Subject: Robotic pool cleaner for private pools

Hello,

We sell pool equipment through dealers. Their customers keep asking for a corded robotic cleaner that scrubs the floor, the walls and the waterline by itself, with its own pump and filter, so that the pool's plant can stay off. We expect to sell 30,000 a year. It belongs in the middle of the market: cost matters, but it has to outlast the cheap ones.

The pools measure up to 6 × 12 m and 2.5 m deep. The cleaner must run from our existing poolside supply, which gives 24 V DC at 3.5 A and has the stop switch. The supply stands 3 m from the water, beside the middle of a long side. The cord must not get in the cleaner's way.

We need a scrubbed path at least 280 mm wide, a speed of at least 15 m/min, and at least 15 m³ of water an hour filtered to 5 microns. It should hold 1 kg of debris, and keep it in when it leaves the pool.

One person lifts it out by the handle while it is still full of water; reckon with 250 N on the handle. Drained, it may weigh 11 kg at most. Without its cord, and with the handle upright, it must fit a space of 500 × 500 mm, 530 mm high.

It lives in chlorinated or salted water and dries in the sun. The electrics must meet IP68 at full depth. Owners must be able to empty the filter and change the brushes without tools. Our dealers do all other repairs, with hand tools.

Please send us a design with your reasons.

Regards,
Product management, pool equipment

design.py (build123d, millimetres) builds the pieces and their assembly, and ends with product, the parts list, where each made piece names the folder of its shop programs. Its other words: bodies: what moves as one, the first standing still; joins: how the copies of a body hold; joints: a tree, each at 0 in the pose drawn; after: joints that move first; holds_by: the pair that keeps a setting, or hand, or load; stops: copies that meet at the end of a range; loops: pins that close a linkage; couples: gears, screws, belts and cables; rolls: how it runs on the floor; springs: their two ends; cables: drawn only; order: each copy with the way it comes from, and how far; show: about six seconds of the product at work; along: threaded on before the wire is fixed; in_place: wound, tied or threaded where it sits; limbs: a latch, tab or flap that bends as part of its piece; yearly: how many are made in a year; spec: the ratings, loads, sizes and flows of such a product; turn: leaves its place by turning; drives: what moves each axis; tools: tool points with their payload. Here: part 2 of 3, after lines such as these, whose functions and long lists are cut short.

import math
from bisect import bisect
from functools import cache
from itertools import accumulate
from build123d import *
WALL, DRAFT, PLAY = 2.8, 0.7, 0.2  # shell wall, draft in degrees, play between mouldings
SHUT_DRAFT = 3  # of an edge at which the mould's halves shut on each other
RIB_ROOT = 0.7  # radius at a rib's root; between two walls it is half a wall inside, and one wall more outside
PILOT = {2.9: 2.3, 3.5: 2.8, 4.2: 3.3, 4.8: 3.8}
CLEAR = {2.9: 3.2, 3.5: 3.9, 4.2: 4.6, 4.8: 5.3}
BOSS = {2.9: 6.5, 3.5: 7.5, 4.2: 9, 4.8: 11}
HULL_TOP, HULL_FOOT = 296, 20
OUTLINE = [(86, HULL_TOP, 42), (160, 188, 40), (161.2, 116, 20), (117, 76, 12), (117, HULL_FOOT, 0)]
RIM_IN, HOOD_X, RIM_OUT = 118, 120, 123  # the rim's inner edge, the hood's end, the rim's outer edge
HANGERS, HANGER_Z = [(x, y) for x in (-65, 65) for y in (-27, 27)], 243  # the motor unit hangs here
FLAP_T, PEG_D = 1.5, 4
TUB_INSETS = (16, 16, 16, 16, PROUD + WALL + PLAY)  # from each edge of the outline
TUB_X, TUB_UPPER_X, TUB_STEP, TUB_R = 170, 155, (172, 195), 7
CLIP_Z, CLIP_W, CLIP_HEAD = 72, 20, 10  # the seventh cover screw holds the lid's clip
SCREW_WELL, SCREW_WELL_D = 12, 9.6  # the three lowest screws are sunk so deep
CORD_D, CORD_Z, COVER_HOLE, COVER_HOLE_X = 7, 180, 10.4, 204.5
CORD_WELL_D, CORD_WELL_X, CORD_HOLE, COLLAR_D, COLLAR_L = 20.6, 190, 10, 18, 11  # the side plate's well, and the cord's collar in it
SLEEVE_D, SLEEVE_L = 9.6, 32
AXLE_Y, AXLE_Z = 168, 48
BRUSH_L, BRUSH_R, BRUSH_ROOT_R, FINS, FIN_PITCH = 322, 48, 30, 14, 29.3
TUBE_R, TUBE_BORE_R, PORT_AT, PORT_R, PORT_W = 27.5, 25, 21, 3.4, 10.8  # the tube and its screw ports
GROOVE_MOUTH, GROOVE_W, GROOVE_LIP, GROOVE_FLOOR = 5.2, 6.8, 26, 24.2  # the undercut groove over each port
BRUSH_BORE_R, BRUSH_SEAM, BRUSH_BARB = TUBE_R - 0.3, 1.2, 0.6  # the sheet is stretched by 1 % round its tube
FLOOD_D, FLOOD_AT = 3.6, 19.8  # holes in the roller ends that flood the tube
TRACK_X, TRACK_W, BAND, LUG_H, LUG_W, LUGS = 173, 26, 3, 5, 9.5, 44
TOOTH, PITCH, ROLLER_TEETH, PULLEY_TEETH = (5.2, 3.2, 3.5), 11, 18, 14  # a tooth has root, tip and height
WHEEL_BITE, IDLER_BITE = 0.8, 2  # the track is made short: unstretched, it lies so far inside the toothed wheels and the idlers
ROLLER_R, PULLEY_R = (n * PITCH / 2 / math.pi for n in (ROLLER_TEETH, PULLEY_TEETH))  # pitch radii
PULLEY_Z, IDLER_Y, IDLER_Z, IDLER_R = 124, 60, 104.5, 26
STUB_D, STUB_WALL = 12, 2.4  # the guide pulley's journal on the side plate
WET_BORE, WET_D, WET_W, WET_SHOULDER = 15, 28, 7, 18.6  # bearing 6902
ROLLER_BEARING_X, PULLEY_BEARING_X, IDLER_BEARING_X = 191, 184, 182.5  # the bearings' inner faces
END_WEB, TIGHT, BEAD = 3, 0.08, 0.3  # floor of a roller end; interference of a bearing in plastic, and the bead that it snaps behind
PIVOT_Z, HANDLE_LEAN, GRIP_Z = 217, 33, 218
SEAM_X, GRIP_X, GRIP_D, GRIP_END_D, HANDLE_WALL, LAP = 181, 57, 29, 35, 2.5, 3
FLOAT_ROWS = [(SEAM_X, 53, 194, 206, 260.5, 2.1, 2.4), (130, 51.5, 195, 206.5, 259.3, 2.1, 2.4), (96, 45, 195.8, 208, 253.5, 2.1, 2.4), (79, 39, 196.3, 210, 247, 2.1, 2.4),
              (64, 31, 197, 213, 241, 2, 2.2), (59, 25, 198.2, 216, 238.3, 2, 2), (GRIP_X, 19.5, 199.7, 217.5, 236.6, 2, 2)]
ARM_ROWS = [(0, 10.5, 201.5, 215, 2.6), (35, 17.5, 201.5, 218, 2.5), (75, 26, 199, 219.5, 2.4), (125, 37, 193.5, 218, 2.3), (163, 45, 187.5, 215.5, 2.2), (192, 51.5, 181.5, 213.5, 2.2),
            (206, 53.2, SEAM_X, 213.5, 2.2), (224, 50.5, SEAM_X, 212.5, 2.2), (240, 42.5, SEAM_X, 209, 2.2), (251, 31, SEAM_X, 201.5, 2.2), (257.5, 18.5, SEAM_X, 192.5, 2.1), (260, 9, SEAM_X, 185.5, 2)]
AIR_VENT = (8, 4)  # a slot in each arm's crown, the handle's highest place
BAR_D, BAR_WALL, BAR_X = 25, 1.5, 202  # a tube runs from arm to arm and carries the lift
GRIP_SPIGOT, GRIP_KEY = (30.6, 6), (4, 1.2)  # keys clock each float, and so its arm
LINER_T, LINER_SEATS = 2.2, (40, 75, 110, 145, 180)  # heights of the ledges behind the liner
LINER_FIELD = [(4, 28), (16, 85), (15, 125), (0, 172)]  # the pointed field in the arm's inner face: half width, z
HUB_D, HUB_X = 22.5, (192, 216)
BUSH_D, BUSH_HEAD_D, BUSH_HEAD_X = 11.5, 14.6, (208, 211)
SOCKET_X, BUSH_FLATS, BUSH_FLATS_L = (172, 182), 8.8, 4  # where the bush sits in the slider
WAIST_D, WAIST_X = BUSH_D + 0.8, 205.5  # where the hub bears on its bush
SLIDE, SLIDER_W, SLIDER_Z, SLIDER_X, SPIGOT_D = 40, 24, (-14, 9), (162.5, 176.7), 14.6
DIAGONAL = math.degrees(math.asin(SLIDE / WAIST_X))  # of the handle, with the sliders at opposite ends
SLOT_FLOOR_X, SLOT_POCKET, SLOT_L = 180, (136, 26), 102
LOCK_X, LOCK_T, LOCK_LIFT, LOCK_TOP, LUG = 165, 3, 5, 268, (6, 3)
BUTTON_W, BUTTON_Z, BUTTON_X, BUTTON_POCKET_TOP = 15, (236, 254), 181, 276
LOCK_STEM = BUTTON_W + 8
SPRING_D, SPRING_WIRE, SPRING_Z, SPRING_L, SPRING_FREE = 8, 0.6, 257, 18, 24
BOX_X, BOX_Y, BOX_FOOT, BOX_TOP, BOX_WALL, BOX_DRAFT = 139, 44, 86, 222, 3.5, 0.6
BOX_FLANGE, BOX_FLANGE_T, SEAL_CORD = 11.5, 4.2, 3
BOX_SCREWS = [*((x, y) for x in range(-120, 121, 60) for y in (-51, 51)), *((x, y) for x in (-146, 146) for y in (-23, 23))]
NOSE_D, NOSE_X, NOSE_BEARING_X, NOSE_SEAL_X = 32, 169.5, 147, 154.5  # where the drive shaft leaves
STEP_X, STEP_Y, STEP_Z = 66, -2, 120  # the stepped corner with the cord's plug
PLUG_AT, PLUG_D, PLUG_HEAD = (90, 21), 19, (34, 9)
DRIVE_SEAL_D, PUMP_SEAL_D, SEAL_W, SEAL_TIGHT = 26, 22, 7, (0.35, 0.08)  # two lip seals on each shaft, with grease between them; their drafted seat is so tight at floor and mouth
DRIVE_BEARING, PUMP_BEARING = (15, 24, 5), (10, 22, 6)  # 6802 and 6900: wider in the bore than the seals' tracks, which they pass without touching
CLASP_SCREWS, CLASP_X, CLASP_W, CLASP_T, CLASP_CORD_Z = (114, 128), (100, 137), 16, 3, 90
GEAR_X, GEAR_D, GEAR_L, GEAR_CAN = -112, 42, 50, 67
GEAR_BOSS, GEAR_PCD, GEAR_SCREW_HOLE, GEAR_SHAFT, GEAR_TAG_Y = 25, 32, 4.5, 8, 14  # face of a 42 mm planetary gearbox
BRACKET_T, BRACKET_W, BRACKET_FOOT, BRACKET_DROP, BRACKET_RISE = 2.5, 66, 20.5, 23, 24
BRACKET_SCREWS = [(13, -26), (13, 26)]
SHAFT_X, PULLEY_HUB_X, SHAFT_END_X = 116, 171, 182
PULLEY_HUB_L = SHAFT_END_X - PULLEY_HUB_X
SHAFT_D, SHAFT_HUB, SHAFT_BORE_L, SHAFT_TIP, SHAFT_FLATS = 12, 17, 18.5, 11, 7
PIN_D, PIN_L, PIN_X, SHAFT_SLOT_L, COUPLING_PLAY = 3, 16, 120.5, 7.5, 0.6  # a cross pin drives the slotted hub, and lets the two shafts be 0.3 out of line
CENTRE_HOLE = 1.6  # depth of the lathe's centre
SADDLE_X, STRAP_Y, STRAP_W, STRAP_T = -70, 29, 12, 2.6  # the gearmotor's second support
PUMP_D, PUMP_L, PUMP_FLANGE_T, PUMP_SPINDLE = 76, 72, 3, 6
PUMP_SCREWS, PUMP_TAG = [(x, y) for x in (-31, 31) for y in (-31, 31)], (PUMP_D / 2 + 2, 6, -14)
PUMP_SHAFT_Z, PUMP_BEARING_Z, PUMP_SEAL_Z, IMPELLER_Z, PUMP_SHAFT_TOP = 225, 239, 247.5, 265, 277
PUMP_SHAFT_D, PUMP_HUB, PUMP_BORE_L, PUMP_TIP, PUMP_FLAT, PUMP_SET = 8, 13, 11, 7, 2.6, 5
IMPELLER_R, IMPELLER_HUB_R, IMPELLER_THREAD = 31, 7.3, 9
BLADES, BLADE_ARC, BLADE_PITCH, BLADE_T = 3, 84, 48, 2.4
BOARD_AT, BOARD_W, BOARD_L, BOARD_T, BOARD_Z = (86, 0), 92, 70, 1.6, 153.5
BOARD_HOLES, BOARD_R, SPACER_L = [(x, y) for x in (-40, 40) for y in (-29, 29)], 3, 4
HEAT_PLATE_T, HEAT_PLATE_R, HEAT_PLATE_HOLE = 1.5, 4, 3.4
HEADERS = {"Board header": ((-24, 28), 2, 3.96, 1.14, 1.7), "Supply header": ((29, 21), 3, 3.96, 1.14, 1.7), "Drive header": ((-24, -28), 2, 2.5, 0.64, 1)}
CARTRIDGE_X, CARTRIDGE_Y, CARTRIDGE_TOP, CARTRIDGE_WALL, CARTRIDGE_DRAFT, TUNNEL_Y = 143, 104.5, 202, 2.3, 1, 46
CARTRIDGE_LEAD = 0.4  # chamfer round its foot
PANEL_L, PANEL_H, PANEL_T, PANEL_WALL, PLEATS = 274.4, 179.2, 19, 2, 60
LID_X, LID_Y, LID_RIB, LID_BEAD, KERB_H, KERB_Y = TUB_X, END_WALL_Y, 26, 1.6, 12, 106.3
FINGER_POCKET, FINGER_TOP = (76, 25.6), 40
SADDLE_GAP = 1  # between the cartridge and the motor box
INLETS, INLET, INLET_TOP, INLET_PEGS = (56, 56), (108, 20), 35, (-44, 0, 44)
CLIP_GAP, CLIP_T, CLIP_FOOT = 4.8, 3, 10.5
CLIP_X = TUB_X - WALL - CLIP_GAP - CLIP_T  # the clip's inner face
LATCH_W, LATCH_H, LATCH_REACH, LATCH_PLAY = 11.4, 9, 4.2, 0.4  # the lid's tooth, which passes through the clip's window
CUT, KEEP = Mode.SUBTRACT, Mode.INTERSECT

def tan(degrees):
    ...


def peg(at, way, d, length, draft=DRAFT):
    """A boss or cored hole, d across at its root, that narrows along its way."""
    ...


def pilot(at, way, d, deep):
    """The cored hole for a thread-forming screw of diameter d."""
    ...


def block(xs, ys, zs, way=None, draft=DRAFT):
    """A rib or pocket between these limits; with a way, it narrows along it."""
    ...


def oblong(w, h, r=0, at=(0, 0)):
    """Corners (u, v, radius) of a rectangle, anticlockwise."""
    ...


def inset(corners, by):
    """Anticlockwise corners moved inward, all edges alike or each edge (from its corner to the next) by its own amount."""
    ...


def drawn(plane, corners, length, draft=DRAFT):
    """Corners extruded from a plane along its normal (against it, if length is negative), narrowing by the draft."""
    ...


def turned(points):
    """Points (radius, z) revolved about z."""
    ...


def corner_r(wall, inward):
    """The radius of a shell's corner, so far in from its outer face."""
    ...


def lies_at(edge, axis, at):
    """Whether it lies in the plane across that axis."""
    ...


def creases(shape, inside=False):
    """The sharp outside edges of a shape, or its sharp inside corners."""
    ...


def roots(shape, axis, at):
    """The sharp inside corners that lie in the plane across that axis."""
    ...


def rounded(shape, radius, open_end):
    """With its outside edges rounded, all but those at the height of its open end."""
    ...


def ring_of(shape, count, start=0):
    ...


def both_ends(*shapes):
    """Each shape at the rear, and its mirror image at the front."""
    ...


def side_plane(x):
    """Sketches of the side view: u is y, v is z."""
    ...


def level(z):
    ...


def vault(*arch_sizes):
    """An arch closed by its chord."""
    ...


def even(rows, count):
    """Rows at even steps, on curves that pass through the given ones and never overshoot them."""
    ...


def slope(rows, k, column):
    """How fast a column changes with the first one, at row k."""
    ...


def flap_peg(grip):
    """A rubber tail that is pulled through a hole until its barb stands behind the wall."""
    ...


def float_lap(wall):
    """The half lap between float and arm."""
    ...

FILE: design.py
def make_grip():
    """It sits on the bar at its middle; the floats butt on its shoulders."""
    (d, long), (wide, high) = GRIP_SPIGOT, GRIP_KEY
    r, end, bore, tip = GRIP_D / 2, GRIP_END_D / 2, BAR_D / 2 + 0.05, GRIP_X + long
    mouth = bore + tip * tan(0.55)
    with BuildPart() as grip:
        with BuildSketch(Plane.XZ):
            with BuildLine():
                Spline((r, 0), (r + 0.7, GRIP_X * 0.6), (end, GRIP_X - 2.2), tangents=((0, 1), (0.15, 1)))
                Polyline((end, GRIP_X - 2.2), (end, GRIP_X - 0.04), (d / 2, GRIP_X), (d / 2, tip - 0.5), (d / 2 - 0.5, tip), (mouth + 0.4, tip), (mouth, tip - 0.6), (bore, 0), (r, 0))
            make_face()
        revolve(axis=Axis.Z)
        add(ring_of(block((d / 2 - 0.5, d / 2 + high), (-wide / 2, wide / 2), (GRIP_X - 1, GRIP_X + HANDLE_WALL)), 2))
        mirror(about=Plane.XY)
    return grip.part


def make_handle_bar():
    """Lifted full of water, the robot bends it with 26 N m, or 42 MPa. It is open at both ends, and floods."""
    with BuildPart() as bar:
        with BuildSketch():
            Circle(BAR_D / 2)
            Circle(BAR_D / 2 - BAR_WALL, mode=CUT)
        extrude(amount=BAR_X, both=True)
    return bar.part


def arm_body(wall):
    rows = []
    for k, (z, half, face, ridge, n) in enumerate(ARM_ROWS):
        flank = slope(ARM_ROWS, k, 1) if z > GRIP_Z else 0
        up = -flank / math.hypot(1, flank)
        rows.append((z - wall * up, half - wall * math.sqrt(1 - up * up), face - 1.5 - bool(wall), ridge - wall * math.sqrt(1 - up * up), n))
    return Solid.make_loft([vault(Plane((face, 0, z), (0, -1, 0), (0, 0, 1)), half, ridge - face, n, tan(1)) for z, half, face, ridge, n in even(rows, 40)])


def arm_rim(shift):
    """The curve of the arm's inner face, from the hub up to the float."""
    rows = even([(z, face) for z, _, face, *_ in ARM_ROWS[:5]] + [(FLOAT_ROWS[0][2] - 0.2, SEAM_X)], 9)
    return [(x + shift, z) for z, x in rows]


def arm_inside(shift=0.0, top=300):
    """All that lies inward of the arm's inner face."""
    spots = [Vector(x, 100, z) for x, z in arm_rim(shift)]
    corner = [spots[-1], Vector(spots[-1].X, 100, top), Vector(140, 100, top), Vector(140, 100, -50), Vector(spots[0].X, 100, -50), spots[0]]
    return Solid.extrude(Face(Wire([Edge.make_spline(spots), *(Edge.make_line(p, q) for p, q in zip(corner, corner[1:]) if (p - q).length)])), (0, -200, 0))


def arm_hub():
    (x0, x1), face = HUB_X, ARM_ROWS[0][2]
    with BuildPart() as hub:
        add([peg((face, 0, 0), "-X", HUB_D, face - x0, 1), peg((face, 0, 0), "+X", HUB_D, x1 - face, 1)])
        fillet(hub.edges().sort_by(Axis.X)[-1], 1)
    return hub.part


@cache
def arm_skin():
    return arm_hub() + (arm_body(0) - arm_inside())


def bar_socket():
    """Six ribs in it hold the bar and stop its end; water and air pass between them."""
    mouth, stop, r = SEAM_X + LAP + 0.5, BAR_X + 0.3, BAR_D / 2 + 0.05
    deep, far = stop - mouth, 30
    tube = peg((0, 0, 0), "+Z", BAR_D + 7.2, far, -0.55) - peg((0, 0, 0), "+Z", BAR_D + 4, far, 0.55)
    ribs = ring_of(block((r - 2.5, r + 2.6), (-1, 1), (0.5, far), "-Z", 0.55), 6)
    seat = turned([(0, 0), (r + 1.2, 0), (r + deep * tan(0.55), 2), (r, deep), (0, deep)])
    return (tube.fuse(*ribs) - seat).moved(Location(Plane((mouth, 0, GRIP_Z), (0, 1, 0), (1, 0, 0))))


def liner_ledges():
    """Short ribs on both flanks, on which the liner is welded."""
    rows = even(ARM_ROWS[:6], 60)
    ledges = []
    for z in LINER_SEATS:
        _, half, face, *_ = min(rows, key=lambda row: abs(row[0] - z))
        ledges.append(block((face, face + 22), (half - HANDLE_WALL - 4.5, half + 2), (z - 1, z + 1), "-X", 0.55) - arm_inside(LINER_T))
    return both_ends(*ledges)


@cache
def arm_room():
    return arm_body(HANDLE_WALL).cut(peg((HUB_X[0], 0, 0), "+X", HUB_D + 0.3, 40, -1), bar_socket(), *liner_ledges())


def arm_vent():
    long, wide = AIR_VENT
    tip = wide / 2 - (long + 1) * tan(SHUT_DRAFT)
    return drawn(level(FLOAT_ROWS[0][4] + 2), [(SEAM_X - 1, -wide / 2, 0), (SEAM_X + long, -tip, 1.3), (SEAM_X + long, tip, 1.3), (SEAM_X - 1, wide / 2, 0)], -9, 0)


def arm_bores():
    """The journal, and the recess for the bush's head. Both flare from a short waist, so that the hub can stand askew on the bush and slide along it."""
    (x0, x1), floor, r = HUB_X, WAIST_X + 1, WAIST_D / 2
    flare = lambda d, x: d / 2 + 0.3 + abs(x - WAIST_X) * tan(DIAGONAL)
    journal = [(0, x0), (flare(BUSH_D, x0), x0), (flare(BUSH_D, floor - 2.5), floor - 2.5), (r + 0.05, floor - 2), (r, floor), (0, floor)]
    recess = [(0, floor), (flare(BUSH_HEAD_D, floor), floor), (flare(BUSH_HEAD_D, x1), x1), (0, x1)]
    return [turned(points).rotate(Axis.Y, 90) for points in (journal, recess)]


def make_arm():
    with BuildPart() as arm:
        add(arm_skin())
        add(arm_room(), mode=CUT)
        add([float_lap(HANDLE_WALL / 2 - 0.05), *arm_bores()], mode=CUT)
        add(arm_vent(), mode=CUT)
    return arm.part


def make_arm_liner():
    """Closes the inner face of the arm."""
    foot = HUB_D / 2 + PLAY
    edge = [(half - HANDLE_WALL - PLAY, z) for z, half, *_ in even(ARM_ROWS[:6], 8)]
    with BuildPart() as field:
        with BuildSketch(side_plane(170)):
            with BuildLine():
                flank = Spline(LINER_FIELD)
                mirror(flank, Plane.YZ)
                Line(flank @ 0, (-LINER_FIELD[0][0], LINER_FIELD[0][1]))
            make_face()
        extrude(amount=40)
    with BuildPart() as liner:
        with BuildSketch(side_plane(170)):
            with BuildLine():
                flank = Spline(edge)
                mirror(flank, Plane.YZ)
                Line(flank @ 0, (-edge[0][0], edge[0][1]))
                Line(flank @ 1, (-edge[-1][0], edge[-1][1]))
            make_face()
        extrude(amount=40)
        add(arm_inside(LINER_T), mode=KEEP)
        add([arm_inside(), peg((170, 0, 0), "+X", 2 * foot, 40, 0)], mode=CUT)
        add(field.part & arm_inside(0.7), mode=CUT)
    return liner.part


def bush_shank(play):
    """The bush's tapered shank with the two flats at its foot, or with play the socket that it sits in."""
    foot, head, flat = SOCKET_X[0], BUSH_HEAD_X[0], (BUSH_FLATS + play) / 2
    flats = drawn(level(-10), [(foot, flat, 0), (foot + BUSH_FLATS_L - play, flat + 0.05, 0), (foot + BUSH_FLATS_L + 2, flat + 2, 0), (foot, flat + 2, 0)], 20, 0)
    return peg((head, 0, 0), "-X", BUSH_D + play, head - foot, 0.55).cut(*both_ends(flats))


def make_slider():
    """Runs on the side plate's rail behind the cover's slot; the lock's notches take its lug."""
    (back, front), (low, high), (floor, mouth) = SLIDER_X, SLIDER_Z, SOCKET_X
    r, tail = SPIGOT_D / 2, back - 3.5
    with BuildPart() as slider:
        add(block((back, front), (-SLIDER_W / 2, SLIDER_W / 2), (low, high), "-X", 0.55))
        add(block((back, front), (-LUG[0] / 2, LUG[0] / 2), (high - 1, high + LUG[1]), "-X", 0.55))
        add(drawn(side_plane(front), oblong(SLOT_L - 2 * SLIDE - 1, SPIGOT_D + 0.4, r), mouth - front, 0.55))  # the shoe that carries the robot in the slot
        add(block((back, front - 3.2), (2.4 - SLIDER_W / 2, SLIDER_W / 2 - 2.4), (low + 2.4, high - 1.6), "+X"), mode=CUT)
        add([drawn(side_plane(front - 3), [(r, -r, r - 1), (r, high - 1, 0), (-r, high - 1, 0), (-r, -r, r - 1)], floor - front + 1), peg((floor - 1, 0, 0), "-X", 9.8, floor - 1 - tail)])
        add(block((back, front - 2), (1.6 - LUG[0] / 2, LUG[0] / 2 - 1.6), (r - 0.4, high + LUG[1] - 1.6), "+X"), mode=CUT)  # cores the lug
        add([bush_shank(0.06), pilot((floor, 0, 0), "-X", 4.8, floor - tail), turned([(0, mouth - 1.4), (BUSH_D / 2 - 0.9, mouth - 1.4), (BUSH_D / 2 + 0.3, mouth), (0, mouth)]).rotate(Axis.Y, 90)], mode=CUT)
    return slider.part


def make_pivot_bush():
    """The arm turns on it. The slider's socket takes its bending, and two flats key it there, so that the swinging handle can't undo the screw."""
    head, top = BUSH_HEAD_X
    with BuildPart() as bush:
        add([peg((head, 0, 0), "+X", BUSH_HEAD_D, top - head), bush_shank(0)])
        add([peg((head, 0, 0), "-X", CLEAR[4.8], head - SOCKET_X[0], -0.55), peg((head, 0, 0), "+X", CLEAR[4.8], 4, -0.55)], mode=CUT)
    return bush.part


def make_slider_lock():
    """A comb with three notches; its button shows in the cover's window and lifts it."""
    foot, face = PIVOT_Z + SLIDER_Z[1] + 0.3, LOCK_X + LOCK_T
    button = oblong(BUTTON_W, BUTTON_Z[1] - BUTTON_Z[0], 6, (0, sum(BUTTON_Z) / 2))
    with BuildPart() as lock:
        with BuildSketch(side_plane(LOCK_X)):
            with Locations((0, foot)):
                RectangleRounded(2 * SLIDE + 24, 14, 2, align=(Align.CENTER, Align.MIN))
                RectangleRounded(LOCK_STEM, LOCK_TOP - foot, 3, align=(Align.CENTER, Align.MIN))
            with Locations([(y, foot) for y in (-SLIDE, 0, SLIDE)]):
                Rectangle(LUG[0] + 0.6, LUG[1] - 0.3, align=(Align.CENTER, Align.MIN), mode=CUT)
        extrude(amount=LOCK_T)
        add(drawn(side_plane(face), button, BUTTON_X - face))
        add(block((BUTTON_X - 0.5, BUTTON_X + 2), (-4, 4), (BUTTON_Z[1] - 6, BUTTON_Z[1] - 4), "+X"))  # ledge for the finger
        add(drawn(side_plane(LOCK_X), inset(button, 2.2), BUTTON_X - LOCK_X - 2.4), mode=CUT)
        add(block((TUB_UPPER_X + 0.4, LOCK_X), (-SPRING_D / 2, SPRING_D / 2), (SPRING_Z - 3, SPRING_Z), "-X"))  # the spring's seat
    return lock.part


def make_lock_spring():
    with BuildPart() as spring:
        with BuildSketch():
            Circle(SPRING_D / 2)
            Circle(SPRING_D / 2 - SPRING_WIRE, mode=CUT)
        extrude(amount=SPRING_L)
    return spring.part

# ---------------------------------------------------------------- running gear

def make_brush():
    """A finned sheet that is wrapped round the tube, and changed without tools: the barbed hems of its two edges snap into one groove, and a key lies in the other."""
    half, seam, hem, foot = BRUSH_L / 2, BRUSH_SEAM / 2, GROOVE_MOUTH / 2 - 0.05, GROOVE_FLOOR + 0.2
    barbed = [(hem, TUBE_R + 1), (-hem, TUBE_R + 1), (-hem, GROOVE_LIP), (-hem - BRUSH_BARB, GROOVE_LIP), (-hem - BRUSH_BARB, GROOVE_LIP - 0.5), (0.4 - hem, foot),
              (hem - 0.4, foot), (hem + BRUSH_BARB, GROOVE_LIP - 0.5), (hem + BRUSH_BARB, GROOVE_LIP), (hem, GROOVE_LIP)]
    with BuildPart() as brush:
        with BuildSketch(level(-half)):
            with PolarLocations(0, FINS):
                Polygon((BRUSH_ROOT_R - 1, -1.6), (BRUSH_R, -0.8), (BRUSH_R, 0.8), (BRUSH_ROOT_R - 1, 1.6), align=None)
            Circle(BRUSH_ROOT_R)
            Circle(BRUSH_BORE_R, mode=CUT)
            Polygon(*barbed, align=None)
            with Locations((0, 0.5 - TUBE_R)):
                Rectangle(GROOVE_MOUTH - 0.4, 2.6)
        extrude(amount=BRUSH_L)
        slits = [FIN_PITCH * k for k in range(-5, 6)]
        add([turned([(BRUSH_ROOT_R + 1, z - 0.5), (BRUSH_R + 1, z - 1), (BRUSH_R + 1, z + 1), (BRUSH_ROOT_R + 1, z + 0.5)]) for z in slits], mode=CUT)
        ribs = [z + s * FIN_PITCH / 4 for z in slits for s in (1, -1)]
        add([turned([(BRUSH_ROOT_R - 1, z - 0.9), (BRUSH_ROOT_R + 6.5, z - 0.6), (BRUSH_ROOT_R + 6.5, z + 0.6), (BRUSH_ROOT_R - 1, z + 0.9)]) for z in ribs])
        edge = [(seam, GROOVE_FLOOR, 0), (seam, BRUSH_ROOT_R - 0.5, 0), (4, BRUSH_ROOT_R + 7, 0)]
        add(drawn(level(-half), [*edge, *((-x, y, 0) for x, y, _ in edge[::-1])], BRUSH_L, 0), mode=CUT)
    return brush.part


# The track's pitch line, clockwise in the side view from the top of the pulley: wheels as (y, z, radius); it runs backward round the idlers
ON_PULLEY, ON_ROLLER, ON_IDLER = PULLEY_R - WHEEL_BITE, ROLLER_R - WHEEL_BITE, IDLER_R + LUG_H + BAND / 2 - IDLER_BITE
WHEELS = [(0, PULLEY_Z, ON_PULLEY), (IDLER_Y, IDLER_Z, -ON_IDLER), (AXLE_Y, AXLE_Z, ON_ROLLER), (-AXLE_Y, AXLE_Z, ON_ROLLER), (-IDLER_Y, IDLER_Z, -ON_IDLER), (0, PULLEY_Z, ON_PULLEY)]


@cache
def track_runs():
    """For each wheel: the heading at which the track comes, the length on it, and the straight that follows."""
    straights = []
    for (y0, z0, r0), (y1, z1, r1) in zip(WHEELS, WHEELS[1:]):
        apart = math.hypot(y1 - y0, z1 - z0)
        straights.append((math.atan2(z1 - z0, y1 - y0) - math.asin((r0 - r1) / apart), math.sqrt(apart ** 2 - (r0 - r1) ** 2)))
    comes = [0, *(heading for heading, _ in straights)]
    return [(a, abs(r) * (math.copysign(1, r) * (a - b) % math.tau), length) for (_, _, r), a, (b, length) in zip(WHEELS, comes, [*straights, (0, 0)])]


TRACK_LENGTH = sum(arc + straight for _, arc, straight in track_runs())
TRACK_PITCH = TRACK_LENGTH / LUGS / 2
WHEEL_STARTS = [0, *accumulate(arc + straight for _, arc, straight in track_runs())]


def track_plane(s):
    """At s along the pitch line, in the side view: x runs with the track, y points outward."""
    k = min(bisect(WHEEL_STARTS, s) - 1, len(WHEELS) - 1)
    (y, z, r), (heading, arc, _), s = WHEELS[k], track_runs()[k], s - WHEEL_STARTS[k]
    heading -= min(s, arc) / r
    way = Vector(math.cos(heading), math.sin(heading))
    return Plane(Vector(y - r * way.Y, z + r * way.X) + way * max(s - arc, 0), way, (0, 0, 1))


def track_line(out, z):
    spot = lambda s: track_plane(s).from_local_coords((0, out, z))
    edges = []
    for start, (_, arc, straight) in zip(WHEEL_STARTS, track_runs()):
        edges.append(Edge.make_three_point_arc(spot(start), spot(start + arc / 2), spot(start + arc)))
        if straight:
            edges.append(Edge.make_line(spot(start + arc), spot(start + arc + straight)))
    return Wire(edges)


def groove_turn(k):
    """The direction, in degrees in the side view, of a tooth that lies on wheel k."""
    heading, _, _ = track_runs()[k]
    return 90 + math.degrees(heading - (-WHEEL_STARTS[k] % TRACK_PITCH) / WHEELS[k][2])


def tooth_corners(play, back, root):
    """A tooth that points along -y from its root line, and reaches back behind it."""
    wide, tip, high = TOOTH
    flare = (wide - tip) / 2 / high
    return [(-wide / 2 - play - back * flare, root + back, 0), (-tip / 2 - play, root - high - play, 0), (tip / 2 + play, root - high - play, 0), (wide / 2 + play + back * flare, root + back, 0)]


def make_track():
    """Lies in the side view, with its inner edge on z = 0. It is 13 mm shorter than its way round the wheels: the idlers go in last and stretch it by 1.4 %, to about 35 N.
    The rated pull of 110 N stretches the tight run by 12 mm, so the slack run stays taut; the peak by 21 mm, and the teeth ride out only at 23."""
    # The loop is moulded in the line that it runs in, not as a circle
    lean = TRACK_W * tan(0.55)
    with BuildPart() as lug:
        add(drawn(Plane.XZ.offset(0.5 - BAND / 2), oblong(LUG_W + 1, TRACK_W - 0.4, 3, (0, TRACK_W / 2)), -LUG_H - 0.5, 12))
        fillet(lug.faces().sort_by(Axis.Y)[-1].edges(), 1.8)
    tooth = drawn(level(TRACK_W), tooth_corners(0, 0.8, -BAND / 2 - lean), -TRACK_W, 0.55)
    with BuildPart() as track:
        add(Solid.make_loft([track_line(BAND / 2, 0), track_line(BAND / 2 - lean, TRACK_W)], ruled=True))
        add(Solid.make_loft([track_line(-BAND / 2, 0), track_line(-BAND / 2 - lean, TRACK_W)], ruled=True), mode=CUT)
        add([lug.part.moved(Location(track_plane((2 * k + 1) * TRACK_PITCH))) for k in range(LUGS)])
        add([tooth.moved(Location(track_plane(k * TRACK_PITCH))) for k in range(2 * LUGS)])
    return track.part


def toothed_drum(pitch_r, teeth, z):
    """The seat of the track, from z on, with a groove at +x."""
    r = pitch_r - BAND / 2
    groove = drawn(level(z), tooth_corners(0.3, 1, r), TRACK_W, -0.55).rotate(Axis.Z, -90)
    return peg((0, 0, z), "+Z", 2 * r, TRACK_W, 0.55).cut(*ring_of(groove, teeth))


def wet_seat(z):
    """Half the section of the pocket for a wet bearing, from its mouth inward: a lead-in, the bead, the seat, and the shoulder at z."""
    r, top = (WET_D - TIGHT) / 2, z + WET_W
    return [(r + 0.2, top + 1), (r - BEAD, top + 0.3), (r - BEAD, top + 0.15), (r, top - 0.05), (r, z), (r - 1.6, z)]


def make_roller_end():
    """z = 0 is the end of the tube. Its spigot centres it there under two screws; the drum carries the track."""
    drum, seat, plug = TRACK_X - BRUSH_L / 2, ROLLER_BEARING_X - BRUSH_L / 2, 8
    top, r, neck = drum + TRACK_W, TUBE_BORE_R, TUBE_R + 1.2
    with BuildPart() as end:
        add(toothed_drum(ROLLER_R, ROLLER_TEETH, drum))
        add(turned([(0, -plug), (r - 1.1, -plug), (r - 0.6, -plug + 1), (r - 0.45, 0), (neck, 0), (neck + 0.2, drum - 2.8), (ROLLER_R + 1, drum - 2.8), (ROLLER_R + 1, drum), (0, drum)]))
        add([turned([(17.2, END_WEB), (24, END_WEB), (24.4, top), (16.5, top)]), *both_ends(peg((0, PORT_AT, END_WEB), "+Z", 7.1, top - END_WEB, -0.55))], mode=CUT)
        add(turned([(0, -plug), (r - 3, -plug), (r - 3.2, 0), (14.3, 0), (13.8, seat - 2.5), (WET_D / 2 - 1.6, seat - 2.5), *wet_seat(seat)[::-1], (0, top)]), mode=CUT)
        add(ring_of(block((15.5, 25.2), (-1.1, 1.1), (2, top - 12), "+Z"), 6))
        add(both_ends(block((-PORT_W / 2 - 0.4, PORT_W / 2 + 0.4), (PORT_AT - PORT_R, r + 1), (-plug, 0), "+Z"), peg((0, PORT_AT, 0), "+Z", CLEAR[3.5], END_WEB, 0)), mode=CUT)
        add(both_ends(*ring_of(peg((FLOOD_AT, 0, 0), "+Z", FLOOD_D, END_WEB, 0), 2, 30)), mode=CUT)
    return end.part


def make_roller_tube():
    """An extrusion with two screw ports inside, and two undercut grooves for the brush outside."""
    with BuildPart() as tube:
        with BuildSketch():
            Circle(TUBE_R)
            Circle(TUBE_BORE_R, mode=CUT)
            with PolarLocations(0, 2, 90):
                with Locations((PORT_AT, 0)):
                    Circle(PORT_R)
                    Rectangle(TUBE_BORE_R - PORT_AT + 1, 2 * PORT_R, align=(Align.MIN, Align.CENTER))
                with Locations((GROOVE_FLOOR - 2, 0)):
                    Rectangle(GROOVE_LIP - GROOVE_FLOOR + 2, PORT_W, align=(Align.MIN, Align.CENTER))
                with Locations((GROOVE_FLOOR, 0)):
                    Rectangle(GROOVE_LIP - GROOVE_FLOOR, GROOVE_W, align=(Align.MIN, Align.CENTER), mode=CUT)
                    Rectangle(TUBE_R - GROOVE_FLOOR, GROOVE_MOUTH, align=(Align.MIN, Align.CENTER), mode=CUT)
                with Locations((PORT_AT, 0)):
                    Circle(PILOT[3.5] / 2, mode=CUT)
        extrude(amount=BRUSH_L / 2, both=True)
    return tube.part

@cache
def pulley_body():
    """Both pulleys, without their bores. z = 0 is the hub's inner face."""
    drum, seat, hub = TRACK_X - PULLEY_HUB_X, PULLEY_BEARING_X - PULLEY_HUB_X, PULLEY_HUB_L
    top, r = drum + TRACK_W, (WET_D - TIGHT) / 2
    with BuildPart() as pulley:
        add(toothed_drum(PULLEY_R, PULLEY_TEETH, drum))
        add(peg((0, 0, 0), "+Z", 2 * PULLEY_R + 5, drum, 0))  # flange
        add(turned([(0, hub), (r - 1.7, hub), *wet_seat(seat)[::-1], (15.9, seat + WET_W + 1), (16.05, hub), (17.3, hub), (17.5, top), (0, top)]), mode=CUT)
        add(turned([(8.5, 0), (17.5, 0), (17.3, hub - 2.8), (8.7, hub - 2.8)]), mode=CUT)
        add(ring_of(block((7.5, 18), (-1, 1), (0.5, hub - 2), "-Z"), PULLEY_TEETH // 2))
    return pulley.part


def make_pulley():
    """The left one, driven by two flats."""
    hub = PULLEY_HUB_L
    with BuildPart() as pulley:
        add(pulley_body())
        add(peg((0, 0, hub), "-Z", SHAFT_TIP + 0.06, hub, -DRAFT) & block((-SHAFT_FLATS / 2 - 0.03, SHAFT_FLATS / 2 + 0.03), (-SHAFT_D, SHAFT_D), (0, hub), "-Z", -0.55), mode=CUT)
    return pulley.part


def make_guide_pulley():
    """The right one. Its round bore runs on the side plate's stub."""
    with BuildPart() as pulley:
        add(pulley_body())
        add(peg((0, 0, 0), "+Z", STUB_D + 2 * PLAY, PULLEY_HUB_L), mode=CUT)
    return pulley.part


def make_idler():
    """z = 0 is the shoulder under its bearing."""
    middle, half = TRACK_X + TRACK_W / 2 - IDLER_BEARING_X, TRACK_W / 2 - 0.5
    lean, r = half * tan(DRAFT), IDLER_R
    with BuildPart() as idler:
        with BuildSketch(Plane.XZ):
            Polygon(*wet_seat(0), (WET_D / 2 - 1.6, -2), (16.8, -2), (16.9, middle - 1.4), (r - 3, middle - 1.4), (r - 3 + lean, middle - half), (r - lean - 0.5, middle - half), (r - lean, middle - half + 0.5), (r, middle),
                    (r - lean, middle + half - 0.5), (r - lean - 0.5, middle + half), (r - 3 + lean, middle + half), (r - 3, middle + 1.4), (16.9, middle + 1.4), (16.8, WET_W + 1), align=None)
        revolve(axis=Axis.Z)
    return idler.part

# ---------------------------------------------------------------- motor unit

def box_plan(out=0.0):
    return inset(oblong(2 * BOX_X, 2 * BOX_Y, 9), -out)


def box_body(wall):
    """The tub with its stepped corner, or with a wall the room in it."""
    body = drawn(level(BOX_TOP), box_plan(-wall), BOX_FOOT + wall - BOX_TOP, BOX_DRAFT)
    step = inset([(STEP_X, STEP_Y, 16), (BOX_X + 20, STEP_Y, 0), (BOX_X + 20, BOX_Y + 20, 0), (STEP_X, BOX_Y + 20, 0)], -wall)
    step = drawn(level(STEP_Z + wall), step, -45, -1)
    body -= step.fillet(corner_r(BOX_WALL, BOX_WALL - wall), step.edges().group_by(Axis.Z)[-1])
    return rounded(body, corner_r(BOX_WALL, wall), BOX_TOP)


def board_posts():
    return [(BOARD_AT[0] + x, BOARD_AT[1] + y) for x, y in BOARD_HOLES]


def make_motor_box():
    floor, under, seat = BOX_FOOT + BOX_WALL, BOX_TOP - BOX_FLANGE_T, BOARD_Z - SPACER_L - HEAT_PLATE_T
    feet = [*((GEAR_X - x, y) for x, y in BRACKET_SCREWS), (SADDLE_X, STRAP_Y), (SADDLE_X, -STRAP_Y)]
    saddle = block((SADDLE_X - 1.6, SADDLE_X + 1.6), (-19, 19), (floor - 1, PULLEY_Z - 13), "+Z") - peg((SADDLE_X - 2, 0, PULLEY_Z), "+X", GEAR_D, 4, 0)
    foot_z, plug = PULLEY_Z - BRACKET_DROP, PLUG_D / 2 + 0.1
    with BuildPart() as room:
        add(box_body(BOX_WALL))
        add([*(peg((x, y, foot_z), "-Z", BOSS[3.5], foot_z - floor + 1, -DRAFT) for x, y in feet), *(peg((x, y, seat), "-Z", BOSS[2.9], seat - floor + 1, -0.55) for x, y in board_posts()),
             peg((*PLUG_AT, STEP_Z + 1), "+Z", 2 * plug + 7.5, 13), saddle], mode=CUT)
        fillet([e for e in creases(room.part) if lies_at(e, Axis.Z, floor) or lies_at(e, Axis.Z, STEP_Z + BOX_WALL)], RIB_ROOT)  # roots of the bosses
    with BuildPart() as box:
        add(box_body(0))
        add(drawn(level(BOX_TOP), box_plan(BOX_FLANGE), -BOX_FLANGE_T))
        add(peg((-NOSE_X, 0, PULLEY_Z), "+X", NOSE_D, NOSE_X - BOX_X + 3, -0.55))
        fillet(creases(box.part, inside=True), BOX_WALL / 2)  # under the flange, and round the nose
        for x, y in BOX_SCREWS:  # bosses, each tied to the wall
            tie = block((x - 1.2, x + 1.2), (y * 0.83, y), (under - 10, under + 1), "-Z") if abs(y) > BOX_Y else block((x * 0.94, x), (y - 1.2, y + 1.2), (under - 10, under + 1), "-Z")
            add([peg((x, y, under + 1), "-Z", BOSS[3.5], 13), tie])
        add([peg((x, PLUG_AT[1], STEP_Z + 1), "-Z", BOSS[3.5], PLUG_HEAD[1] + 1) for x in CLASP_SCREWS])
        # Two shallow fields for labels
        add([drawn(level(BOX_FOOT), oblong(2 * BOX_X - 40, 22, 3, (0, -22)), 0.6, 0), drawn(level(BOX_FOOT), oblong(BOX_X + STEP_X - 34, 22, 3, ((STEP_X - BOX_X) / 2 + 3, 22)), 0.6, 0)], mode=CUT)
        add(room.part, mode=CUT)
        add(drawn(level(BOX_TOP), box_plan(2), -SEAL_CORD * 0.75, 0) - drawn(level(BOX_TOP), box_plan(-2), -SEAL_CORD * 0.75, 0), mode=CUT)  # groove of the O-ring
        # Seats of two lip seals (12 x 26 x 7) and of bearing 6802, each with its own shoulder
        bearing, step, ring = NOSE_X - NOSE_BEARING_X, NOSE_X - NOSE_SEAL_X, (DRIVE_BEARING[1] - TIGHT) / 2
        seal, mouth = ((DRIVE_SEAL_D - tight) / 2 for tight in SEAL_TIGHT)
        nose = turned([(0, 0), (mouth + 0.5, 0), (mouth, 0.8), (seal, step), (ring + 0.3, step), (ring, step + 1.5), (ring, bearing), (11, bearing), (10.8, NOSE_X - BOX_X + 6), (0, NOSE_X - BOX_X + 6)])
        add(nose.moved(Location(Plane((-NOSE_X, 0, PULLEY_Z), z_dir=(1, 0, 0)))), mode=CUT)
        socket = turned([(0, 0), (plug + 0.9, 0), (plug + 0.1, 1.6), (plug, 11), (6, 11), (6, 14), (0, 14)])  # the plug's O-ring seals in this bore
        add(socket.moved(Pos(*PLUG_AT, STEP_Z)), mode=CUT)
        add([*(pilot((x, y, BOX_TOP), "-Z", 3.5, 13.5) for x, y in BOX_SCREWS), *(pilot((x, y, foot_z), "-Z", 3.5, 11.5) for x, y in feet),
             *(pilot((x, y, seat), "-Z", 2.9, 13) for x, y in board_posts()), *(peg((x, y, seat - 15.5), "-Z", 3.6, seat - 15.5 - BOX_FOOT, -0.55) for x, y in board_posts()),
             *(pilot((x, PLUG_AT[1], STEP_Z - PLUG_HEAD[1]), "+Z", 3.5, 10.6) for x in CLASP_SCREWS)], mode=CUT)
    return box.part


def make_box_cover():
    top, tower = BOX_TOP + BOX_WALL, PUMP_SEAL_Z + 2 * SEAL_W + 0.8
    with BuildPart() as cover:
        add(drawn(level(BOX_TOP), box_plan(BOX_FLANGE), BOX_WALL))
        add(drawn(level(BOX_TOP), box_plan(-BOX_WALL - 0.3), -3, 0) - drawn(level(BOX_TOP), box_plan(-BOX_WALL - 2.1), -3, 0))  # locating lip
        add([peg((0, 0, top), "+Z", 29.6, tower - top), *(peg((x, y, top), "+Z", BOSS[4.2] + 0.4, HANGER_Z - top) for x, y in HANGERS), *(peg((x, y, top), "+Z", BOSS[3.5], 10) for x, y in PUMP_SCREWS)])
        add([*both_ends(block((-BOX_X + 6, BOX_X - 6), (39, 41.4), (top, top + 6), "+Z")), *(block((x - 1.2, x + 1.2), (-40, 40), (top, top + 6), "+Z") for x in (-110, HANGERS[0][0], HANGERS[-1][0], 110))])
        fillet(roots(cover.part, Axis.Z, top), RIB_ROOT)
        # Seats of bearing 6900, a slip fit that is bonded, and of two lip seals (8 x 22 x 7)
        ring, shoulder = (PUMP_BEARING[1] + 0.025) / 2, PUMP_BEARING_Z + PUMP_BEARING[2]
        seal, mouth = ((PUMP_SEAL_D - tight) / 2 for tight in SEAL_TIGHT)
        add(turned([(0, BOX_TOP), (11.25, BOX_TOP), (11.08, PUMP_BEARING_Z - 1), (ring, PUMP_BEARING_Z), (ring, shoulder), (9.6, shoulder), (9.5, PUMP_SEAL_Z), (seal, PUMP_SEAL_Z),
                    (mouth, tower - 0.8), (mouth + 0.5, tower), (0, tower)]), mode=CUT)
        add([*(peg((x, y, BOX_TOP), "+Z", CLEAR[3.5], BOX_WALL) for x, y in BOX_SCREWS), *(pilot((x, y, BOX_TOP), "+Z", 3.5, 11) for x, y in PUMP_SCREWS),
             *(pilot((x, y, HANGER_Z), "-Z", 4.2, 17.5) for x, y in HANGERS)], mode=CUT)
    return cover.part


def make_motor_bracket():
    """The gearmotor's face lies on z = 0, with its axis on z and x up; the foot points along the shaft."""
    t = BRACKET_T
    with BuildPart() as bracket:
        add(drawn(Plane.XZ.offset(-BRACKET_W / 2), [(BRACKET_RISE, 0, 0), (BRACKET_RISE, t, 0), (t - BRACKET_DROP, t, t), (t - BRACKET_DROP, BRACKET_FOOT, 0), (-BRACKET_DROP, BRACKET_FOOT, 0), (-BRACKET_DROP, 0, 2 * t)], BRACKET_W, 0))
        fillet([*bracket.edges().filter_by(Axis.Z).group_by(Axis.X)[-1], *bracket.edges().filter_by(Axis.X).group_by(Axis.Z)[-1]], 3)
        with BuildSketch():  # the centring bore, open to the four screws
            Circle(GEAR_BOSS / 2 + 0.05)
            SlotCenterToCenter(GEAR_PCD, GEAR_SCREW_HOLE, rotation=45)
            SlotCenterToCenter(GEAR_PCD, GEAR_SCREW_HOLE, rotation=135)
        extrude(amount=t, mode=CUT)
        add([peg((-BRACKET_DROP, y, z), "+X", CLEAR[3.5], t, 0) for z, y in BRACKET_SCREWS], mode=CUT)
    return bracket.part


def strap_arch(out):
    """The room under the motor's strap, or all that lies so far outside it."""
    r = GEAR_D / 2 + out
    knee = Vector(r, 0).rotate(Axis.Z, SHUT_DRAFT) + (0, BRACKET_DROP)
    foot = knee.X + knee.Y * tan(SHUT_DRAFT)
    with BuildPart() as room:
        with BuildSketch(Plane.YZ):
            with BuildLine():
                Polyline(knee, (foot, 0), (-foot, 0), (-knee.X, knee.Y))
                ThreePointArc((-knee.X, knee.Y), (0, BRACKET_DROP + r), knee)
            make_face()
        extrude(amount=4 * STRAP_W, both=True)
    return room.part


def make_motor_strap():
    """Holds the gearbox down in the box's saddle. z = 0 is the underside of its feet."""
    r, t, end = GEAR_D / 2, STRAP_T, STRAP_Y + 5
    outside, inside = strap_arch(t), strap_arch(0)
    with BuildPart() as strap:
        add(outside)
        add(block((-STRAP_W, STRAP_W), (-end - 1, end + 1), (0, 3)))
        add(drawn(level(0), oblong(STRAP_W, 2 * end, 2), BRACKET_DROP + r + t + 1), mode=KEEP)
        add([inside, *both_ends(peg((0, STRAP_Y, 0), "+Z", CLEAR[3.5], 3, 0))], mode=CUT)
    return strap.part


def drilled(d, deep, z=0, way=1):
    """A blind hole with a chamfered mouth and the point of a carbide drill."""
    return turned([(0, z), (d / 2 + 0.3, z), (d / 2, z + way * 0.3), (d / 2, z + way * deep), (0, z + way * (deep + d / 2 * tan(20)))])


def stepped_shaft(hub, shoulder, bearing, track, tip, tip_from, end):
    """(radius, z) from the hub's face on: the hub, the bearing's seat, the seals' track, and the tip, whose flats lie under the track, so that they can't cut a lip."""
    seat, seat_end = bearing[0] / 2, shoulder + bearing[2]
    return [(hub / 2 - 0.5, 0), (hub / 2, 0.5), (hub / 2, shoulder), (seat, shoulder), (seat, seat_end), (track / 2, seat_end + seat - track / 2),
            (track / 2, tip_from - 1.5), (tip / 2, tip_from), (tip / 2, end - 1.5), (tip / 2 - 0.6, end)]


DRIVE_SHAFT = stepped_shaft(SHAFT_HUB, NOSE_BEARING_X - SHAFT_X, DRIVE_BEARING, SHAFT_D, SHAFT_TIP, PULLEY_HUB_X - SHAFT_X - 0.5, SHAFT_END_X - SHAFT_X)
PUMP_SHAFT = stepped_shaft(PUMP_HUB, PUMP_BEARING_Z - PUMP_SHAFT_Z, PUMP_BEARING, PUMP_SHAFT_D, PUMP_TIP, IMPELLER_Z - PUMP_SHAFT_Z - 0.5, PUMP_SHAFT_TOP - PUMP_SHAFT_Z)


def make_drive_shaft():
    """Its slotted hub takes the cross pin of the gearmotor's shaft, with play; two flats drive the pulley."""
    end, slot = DRIVE_SHAFT[-1][1], (PIN_D + COUPLING_PLAY) / 2
    with BuildPart() as shaft:
        add(turned([(0, 0), *DRIVE_SHAFT, (0, end)]))
        add([drilled(GEAR_SHAFT + COUPLING_PLAY, SHAFT_BORE_L), block((-SHAFT_HUB, SHAFT_HUB), (-slot, slot), (0, SHAFT_SLOT_L))], mode=CUT)
        add(turned([(0, end), (CENTRE_HOLE, end), (0, end - CENTRE_HOLE)]), mode=CUT)
        add([block((s * SHAFT_FLATS / 2, s * SHAFT_D), (-SHAFT_D, SHAFT_D), (PULLEY_HUB_X - SHAFT_X, end)) for s in (1, -1)], mode=CUT)
    return shaft.part


def make_pump_shaft():
    end = PUMP_SHAFT[-1][1]
    with BuildPart() as shaft:
        add(turned([(0, 0), *PUMP_SHAFT, (0, end)]))
        add([drilled(PUMP_SPINDLE, PUMP_BORE_L), peg((0, 0, PUMP_SET), "+X", 3, PUMP_HUB, 0), drilled(2.5, IMPELLER_THREAD + 2, end, -1), peg((0, 0, end), "-Z", 3, IMPELLER_THREAD, 0)], mode=CUT)  # both M3
        add(block((PUMP_FLAT, PUMP_HUB), (-PUMP_HUB, PUMP_HUB), (IMPELLER_Z - PUMP_SHAFT_Z, end)), mode=CUT)
    return shaft.part


def blade_sweep(inner, outer, below, above, draft=0):
    """A screw surface between two radii, thickened by so much below and above it; with draft, its ends and rim spread downward. It lifts the water when it turns anticlockwise, seen from above."""
    spread, sections = below * tan(draft), []
    for k in range(9):
        turn, ahead = BLADE_ARC * k / 8, spread * (1 - k / 4)
        section = Wire.make_polygon([(inner, ahead, -below), (outer + spread, ahead, -below), (outer, 0, above), (inner, 0, above)])
        sections.append(section.rotate(Axis.Z, -turn).translate((0, 0, 2.5 + BLADE_PITCH * turn / 360)))
    return Solid.make_loft(sections)


def make_impeller():
    seat = PUMP_SHAFT_TOP - IMPELLER_Z
    with BuildPart() as impeller:
        add(turned([(0, 0), (IMPELLER_HUB_R + 0.3, 0), (IMPELLER_HUB_R, seat + 5.5), (IMPELLER_HUB_R - 1.5, seat + 7), (3.6, seat + 7), (3.5, seat + 3), (1.7, seat + 3), (1.7, seat), (0, seat)]))
        add(ring_of(blade_sweep(IMPELLER_HUB_R - 2, IMPELLER_R, 20, 0, SHUT_DRAFT) - peg((0, 0, -1), "+Z", 2 * IMPELLER_HUB_R - 1, 22, -1), BLADES), mode=CUT)  # under the blades the draft runs the other way
        add(ring_of(blade_sweep(IMPELLER_HUB_R - 1, IMPELLER_R, BLADE_T / 2, BLADE_T / 2), BLADES))
        add(peg((0, 0, seat), "-Z", PUMP_TIP + 0.04, seat, -DRAFT) - block((PUMP_FLAT + 0.02, 9), (-9, 9), (0, seat), "-Z", 0.55), mode=CUT)
    return impeller.part


def mounting_plate(thick, corner, hole):
    with BuildPart() as plate:
        with BuildSketch():
            RectangleRounded(BOARD_W, BOARD_L, corner)
            with Locations(BOARD_HOLES):
                Circle(hole / 2, mode=CUT)
        extrude(amount=thick)
    return plate.part


def make_control_board():
    with BuildPart() as board:
        add(mounting_plate(BOARD_T, BOARD_R, CLEAR[2.9]))
        for at, pins, pitch, _, hole in HEADERS.values():
            with Locations(at), GridLocations(pitch, 0, pins, 1):
                Hole(hole / 2)
    return board.part


def make_heat_plate():
    return mounting_plate(HEAT_PLATE_T, HEAT_PLATE_R, HEAT_PLATE_HOLE)


def make_cord_clasp():
    """Holds the plug in its socket; its fork guides the cord. z = 0 is the face that bears on the plug."""
    (x0, x1), cord = CLASP_X, CLASP_CORD_Z - STEP_Z + PLUG_HEAD[1]
    with BuildPart() as clasp:
        add(drawn(level(0), [(x0, -CLASP_W / 2, 6), (x1, -CLASP_W / 2, 1), (x1, CLASP_W / 2, 1), (x0, CLASP_W / 2, 6)], -CLASP_T))
        add(block((x1 - 3.4, x1 - 0.2), (1 - CLASP_W / 2, CLASP_W / 2 - 1), (cord - 3.5, -1), "-Z"))
        r = CORD_D / 2
        add(drawn(side_plane(x1 - 5), [(-r - 0.15, cord - 4, 0), (r + 0.15, cord - 4, 0), (r, cord + r, r - 0.1), (-r, cord + r, r - 0.1)], 6, 0), mode=CUT)
        add([peg((x, 0, 0), "-Z", CLEAR[3.5], CLASP_T, 0) for x in CLASP_SCREWS], mode=CUT)
    return clasp.part


def make_bend_sleeve():
    """z = 0 is the side plate's well, with the barb behind its floor. The cover only passes over the sleeve, and slides off along the lead."""
    r, bore, d = CORD_HOLE / 2, CORD_D / 2 + 0.05, SLEEVE_D / 2
    with BuildPart() as sleeve:
        add(turned([(bore, -WALL - 4), (r - 0.5, -WALL - 4), (r + 0.7, -WALL - 0.6), (r + 0.7, -WALL), (r, -WALL), (r, 0), (r + 2, 0), (r + 2, 2.5), (d, 5), (d, SLEEVE_L - 12), (bore + 0.9, SLEEVE_L), (bore, SLEEVE_L)]))
    return sleeve.part


# ---------------------------------------------------------------- filter and lid

def cartridge_body(wall):
    """Two towers either side of the motor box, joined by a saddle under it."""
    body = drawn(level(HULL_FOOT), inset(oblong(2 * CARTRIDGE_X, 2 * CARTRIDGE_Y), wall), CARTRIDGE_TOP - HULL_FOOT - wall, CARTRIDGE_DRAFT)
    saddle = BOX_FOOT - SADDLE_GAP
    tunnel = [(-TUNNEL_Y, saddle, 4), (TUNNEL_Y, saddle, 4), (TUNNEL_Y + 2.6, 230, 0), (-TUNNEL_Y - 2.6, 230, 0)]
    return rounded(body - drawn(side_plane(-160), inset(tunnel, -wall), 320, 0), corner_r(CARTRIDGE_WALL, wall), HULL_FOOT)


def panel_y(z):
    """Where a filter panel's outer face lies against the cartridge."""
    return CARTRIDGE_Y - CARTRIDGE_WALL - (z - HULL_FOOT) * tan(CARTRIDGE_DRAFT)


def cartridge_windows():
    wide = PANEL_L / 2 - 8
    return both_ends(drawn(Plane.XZ.offset(-CARTRIDGE_Y + 8), [(-wide - 2, HULL_FOOT - 1, 0), (wide + 2, HULL_FOOT - 1, 0), (wide, CARTRIDGE_TOP - 12, 6), (-wide, CARTRIDGE_TOP - 12, 6)], -12, 0))


def make_cartridge():
    roof = CARTRIDGE_TOP - CARTRIDGE_WALL
    guide = panel_y(roof) - PANEL_T - PLAY
    foot = inset(oblong(2 * CARTRIDGE_X, 2 * CARTRIDGE_Y, corner_r(CARTRIDGE_WALL, 0)), -1)
    with BuildPart() as frame:
        add(cartridge_body(0))
        add(cartridge_body(CARTRIDGE_WALL), mode=CUT)
        add(both_ends(block((-CARTRIDGE_X, CARTRIDGE_X), (guide - 2, guide), (roof - 10, roof + 1), "-Z") & cartridge_body(CARTRIDGE_WALL / 2)))
        fillet(creases(frame.part, inside=True), RIB_ROOT)
        add(drawn(level(HULL_FOOT), foot, 1, 0) - drawn(level(HULL_FOOT), inset(foot, 1 + CARTRIDGE_LEAD), 1, -45), mode=CUT)  # the chamfer clears the root of the lid's kerb
        add([*cartridge_windows(), *both_ends(peg((30, (TUNNEL_Y + guide) / 2, CARTRIDGE_TOP), "-Z", 2, CARTRIDGE_WALL, 0))], mode=CUT)  # with a bleed hole in each tower
    return frame.part


def panel_body(wall):
    """A filter panel as one lump, or so far inside its skin."""
    body = drawn(level(-PANEL_T), oblong(PANEL_L - 2 * wall, PANEL_H - 2 * wall), PANEL_T - min(wall, PANEL_WALL), 0.55)
    return rounded(body, max(corner_r(PANEL_WALL, wall), PANEL_WALL / 2), -PANEL_T)


def make_filter_rim():
    """z = 0 is the outer face, with its border and bars; the pleats are potted in behind it."""
    with BuildPart() as rim:
        add(panel_body(0))
        add(panel_body(PANEL_WALL), mode=CUT)
        with BuildSketch():
            with GridLocations((PANEL_L - 12) / 3, (PANEL_H - 12) / 2, 3, 2):
                RectangleRounded((PANEL_L - 12) / 3 - 6, (PANEL_H - 12) / 2 - 6, 3)
        extrude(amount=-PANEL_WALL, mode=CUT)
    return rim.part


def lid_domes(wall):
    """The two inlet plateaus, and the two finger pockets with the grip bar between them."""
    (x, y), under = INLETS, HULL_FOOT - WALL
    shapes = [(oblong(INLET[0] + 18, INLET[1] + 26, 6, (x, y - 3)), INLET_TOP), (oblong(*FINGER_POCKET, 9, (0, FINGER_POCKET[1] / 2 + 1.75)), FINGER_TOP)]
    return [copy for plan, top in shapes for copy in ring_of(rounded(drawn(level(under), inset(plan, wall), top - wall - under, 2), corner_r(WALL, wall), under), 2)]


def lid_kerb():
    """It stands round the cartridge's foot, in front of the panels and close inside the side plates. The water presses cartridge and panels against it, and so seals them."""
    side, notch, pocket = TUB_X - WALL - 0.3, CLIP_X - PLAY, CLIP_W / 2 + 2 * PLAY + 2
    end, post, window, face = CARTRIDGE_X + PLAY, CARTRIDGE_Y + PLAY, PANEL_L / 2 - 6.5, panel_y(HULL_FOOT) + 0.1
    whole = lambda quarter: [c for s in (1, -1) for c in (*((s * x, s * y, r) for x, y, r in quarter), *((-s * x, s * y, r) for x, y, r in quarter[::-1]))]
    outside = whole([(notch, pocket, 0), (side, pocket, 0), (side, KERB_Y, 3), (window - 2, KERB_Y, 0), (window - 2, face + 2, 0)])
    seat = whole([(end, post, corner_r(CARTRIDGE_WALL, -PLAY)), (window, post, 0), (window, face, 0)])
    wells = [[(end + 2.2, a, 1), (x, a, 1), (x, b, 1), (end + 2.2, b, 1)] for x, a, b in ((notch - 2, -pocket, pocket), (side - 2, pocket + 2, KERB_Y - 2), (side - 2, 2 - KERB_Y, -pocket - 2))]
    hollows = [drawn(level(HULL_FOOT), seat, KERB_H, -0.55), *(copy for plan in wells for copy in ring_of(drawn(level(HULL_FOOT), plan, KERB_H, -1), 2))]
    return drawn(level(HULL_FOOT), outside, KERB_H, 0.55).cut(*hollows)


def make_bottom_lid():
    under, (x, y), notch = HULL_FOOT - WALL, INLETS, CLIP_X
    guide, inner, spine = panel_y(HULL_FOOT) - PANEL_T - 0.4, CARTRIDGE_X - CARTRIDGE_WALL - 0.5, CLIP_W / 2 + 2 * PLAY + 3
    bead_y = OUTLINE[-1][0] - TUB_INSETS[-1]
    rise = drawn(Plane.XZ.offset(-bead_y), [(HOOD_X, HULL_FOOT, 0), (LID_X, HULL_FOOT, 0), (LID_X, HULL_FOOT + (LID_X - HOOD_X) * tan(SHUT_DRAFT), 0)], 2 * bead_y, 0)
    rise -= drawn(level(HULL_FOOT), inset(oblong(2 * LID_X, 2 * bead_y, 4), LID_BEAD), WALL, -1) - block((notch - 1, LID_X), (-spine, spine), (under, HULL_FOOT + WALL))
    tooth = [(notch - 0.5, under, 0), (CLIP_X + LATCH_REACH, under, 0), (CLIP_X + LATCH_REACH, under + 2, 0), (notch - 0.5, under + LATCH_H + 0.5, 0)]
    with BuildPart() as lid:
        add(drawn(level(HULL_FOOT), oblong(2 * LID_X, 2 * LID_Y), -WALL, 0))
        add(lid_domes(0))
        fillet(creases(lid.part, inside=True), WALL / 2)
        # A frame behind the panels' feet and two spines carry the water when the robot is lifted out; keels take the load on to the teeth
        frame = oblong(2 * inner, 2 * guide, 3)
        add(drawn(level(HULL_FOOT), frame, LID_RIB, 0.55) - drawn(level(HULL_FOOT), inset(frame, 2), LID_RIB, -0.55))
        add(both_ends(block((1 - inner, inner - 1), (spine - 1, spine + 1), (HULL_FOOT, HULL_FOOT + LID_RIB - 1), "+Z", 0.55)))
        add([copy for keel in both_ends(block((inner - 40, LID_X - 2), (spine - 1.2, spine + 1.2), (under - 5, under), "-Z", 1)) for copy in ring_of(keel, 2)])
        add(lid_kerb())
        add(lid_domes(WALL), mode=CUT)
        fillet(roots(lid.part, Axis.Z, HULL_FOOT), RIB_ROOT)
        add(ring_of(rise, 2))  # a bead that follows the draft of the side plates' feet, and shuts on them
        add(drawn(level(under - 6), oblong(2 * LID_X, 2 * LID_Y, 4), 2 * LID_RIB, 0), mode=KEEP)
        add(ring_of(drawn(level(INLET_TOP), oblong(*INLET, 6, (x, y)), -WALL, 0), 2), mode=CUT)
        add([copy for u in INLET_PEGS for copy in ring_of(peg((x + u, y - INLET[1] / 2 - 7, INLET_TOP), "-Z", PEG_D, WALL, 0), 2)], mode=CUT)
        add(ring_of(block((notch, LID_X + 1), (-CLIP_W / 2 - 0.3, CLIP_W / 2 + 0.3), (under, HULL_FOOT + 3)), 2), mode=CUT)
        add(ring_of(drawn(Plane.XZ.offset(-LATCH_W / 2), tooth, LATCH_W, 0) & block((notch - 2, LID_X), (-LATCH_W / 2, LATCH_W / 2), (under, under + 2 * LATCH_H), "+Z"), 2))
    return lid.part


def make_inlet_flap():
    """Lies flat, its row of pegs along x."""
    with BuildPart() as flap:
        with BuildSketch():
            with Locations((0, INLET[1] / 2 + 3.5)):
                RectangleRounded(INLET[0] + 10, INLET[1] + 17, 4)
        extrude(amount=FLAP_T)
        with Locations([(x, 0) for x in INLET_PEGS]):
            add(flap_peg(WALL))
    return flap.part


def make_lid_clip():
    """x = 0 is the side plate's inner face, z = 0 the screw. The lid's tooth rests in its window, so the load runs along the leaf and can't bend it open. A thumb frees it with 15 N."""
    back, front, foot, catch = -CLIP_GAP, -CLIP_GAP - CLIP_T, CLIP_FOOT - CLIP_Z, HULL_FOOT - WALL - LATCH_PLAY - CLIP_Z
    with BuildPart() as clip:
        with BuildSketch(side_plane(front)):
            with Locations((0, foot)):
                RectangleRounded(CLIP_W, CLIP_HEAD - foot, 1, align=(Align.CENTER, Align.MIN))
            with Locations((0, catch)):
                Rectangle(LATCH_W + 0.6, LATCH_H + 2 * LATCH_PLAY, align=(Align.CENTER, Align.MIN), mode=CUT)
        extrude(amount=CLIP_T)
        chamfer(clip.edges().group_by(Axis.Z)[0].sort_by(Axis.X)[0], 0.8)
        add([peg((back, 0, 0), "+X", BOSS[4.2] + 0.35, CLIP_GAP + SCREW_WELL, 1), *both_ends(block((back, 0), (CLIP_W / 2 - 1.8, CLIP_W / 2), (-7, 8), "+X", 2))])
        add(peg((front, 0, 0), "+X", CLEAR[4.2], SCREW_WELL - front, -DRAFT), mode=CUT)
    return clip.part


# ---------------------------------------------------------------- bought parts

def pan_screw(d, length, head_d, head_h, point):
    """Origin under the head; cross recess."""
    r, tip = head_d / 2, d * 0.1 if point > 1 else d / 2 - point
    with BuildPart() as screw:
        add(turned([(0, -length), (tip, -length), (d / 2, point - length), (d / 2, 0), (r, 0), (r, head_h * 0.55), (r * 0.88, head_h * 0.82), (r * 0.62, head_h), (0, head_h)]))
        add([block((-r * 0.55, r * 0.55), (-d * 0.12, d * 0.12), (head_h * 0.45, head_h)), block((-d * 0.12, d * 0.12), (-r * 0.55, r * 0.55), (head_h * 0.45, head_h))], mode=CUT)
    return screw.part


def make_tapping_screw(d, length):
    return pan_screw(d, length, 1.9 * d, 0.83 * d, 0.8 * d)


def make_set_screw(d, length):
    with BuildPart() as screw:
        add(turned([(0, -length), (d * 0.38, -length), (d / 2, d * 0.12 - length), (d / 2, 0), (0, 0)]))
        with BuildSketch():
            RegularPolygon(d / 4, 6, major_radius=False)
        extrude(amount=-length * 0.39, mode=CUT)
    return screw.part


def make_ring(bore, d, length, edge=0.2):
    """A bearing's ring or a spacer, standing on z = 0."""
    with BuildPart() as ring:
        add(turned([(bore / 2 + edge, 0), (d / 2 - edge, 0), (d / 2, edge), (d / 2, length - edge), (d / 2 - edge, length), (bore / 2 + edge, length), (bore / 2, length - edge), (bore / 2, edge)]))
    return ring.part


def make_lip_seal(d, outer, w=SEAL_W):
    """Its open side, with the stainless garter spring, faces +z. The outer seal of a pair meets the water; the inner one's cup is packed with silicone grease, which feeds both lips."""
    r, h = d / 2, (outer - d) / 2
    case = [(0.93, 0), (1, 0.1), (1, 0.9), (0.93, 1), (0.76, 1), (0.72, 0.95), (0.72, 0.28)]
    lip = [(0.3, 0.28), (0.25, 0.42), (0.3, 0.56), (0.3, 0.76), (0.36, 0.8), (0.36, 0.88), (0.3, 0.95), (0.23, 0.95), (0, 0.72), (0.205, 0.28), (0.22, 0)]
    with BuildPart() as seal:
        with BuildSketch(Plane.XZ):
            Polygon(*[(r + a * h, b * w) for a, b in case], *[(r + a * w, b * w) for a, b in lip], align=None)
            with Locations((r + 0.34 * w, 0.66 * w)):
                Circle(0.07 * w)
        revolve(axis=Axis.Z)
    return seal.part
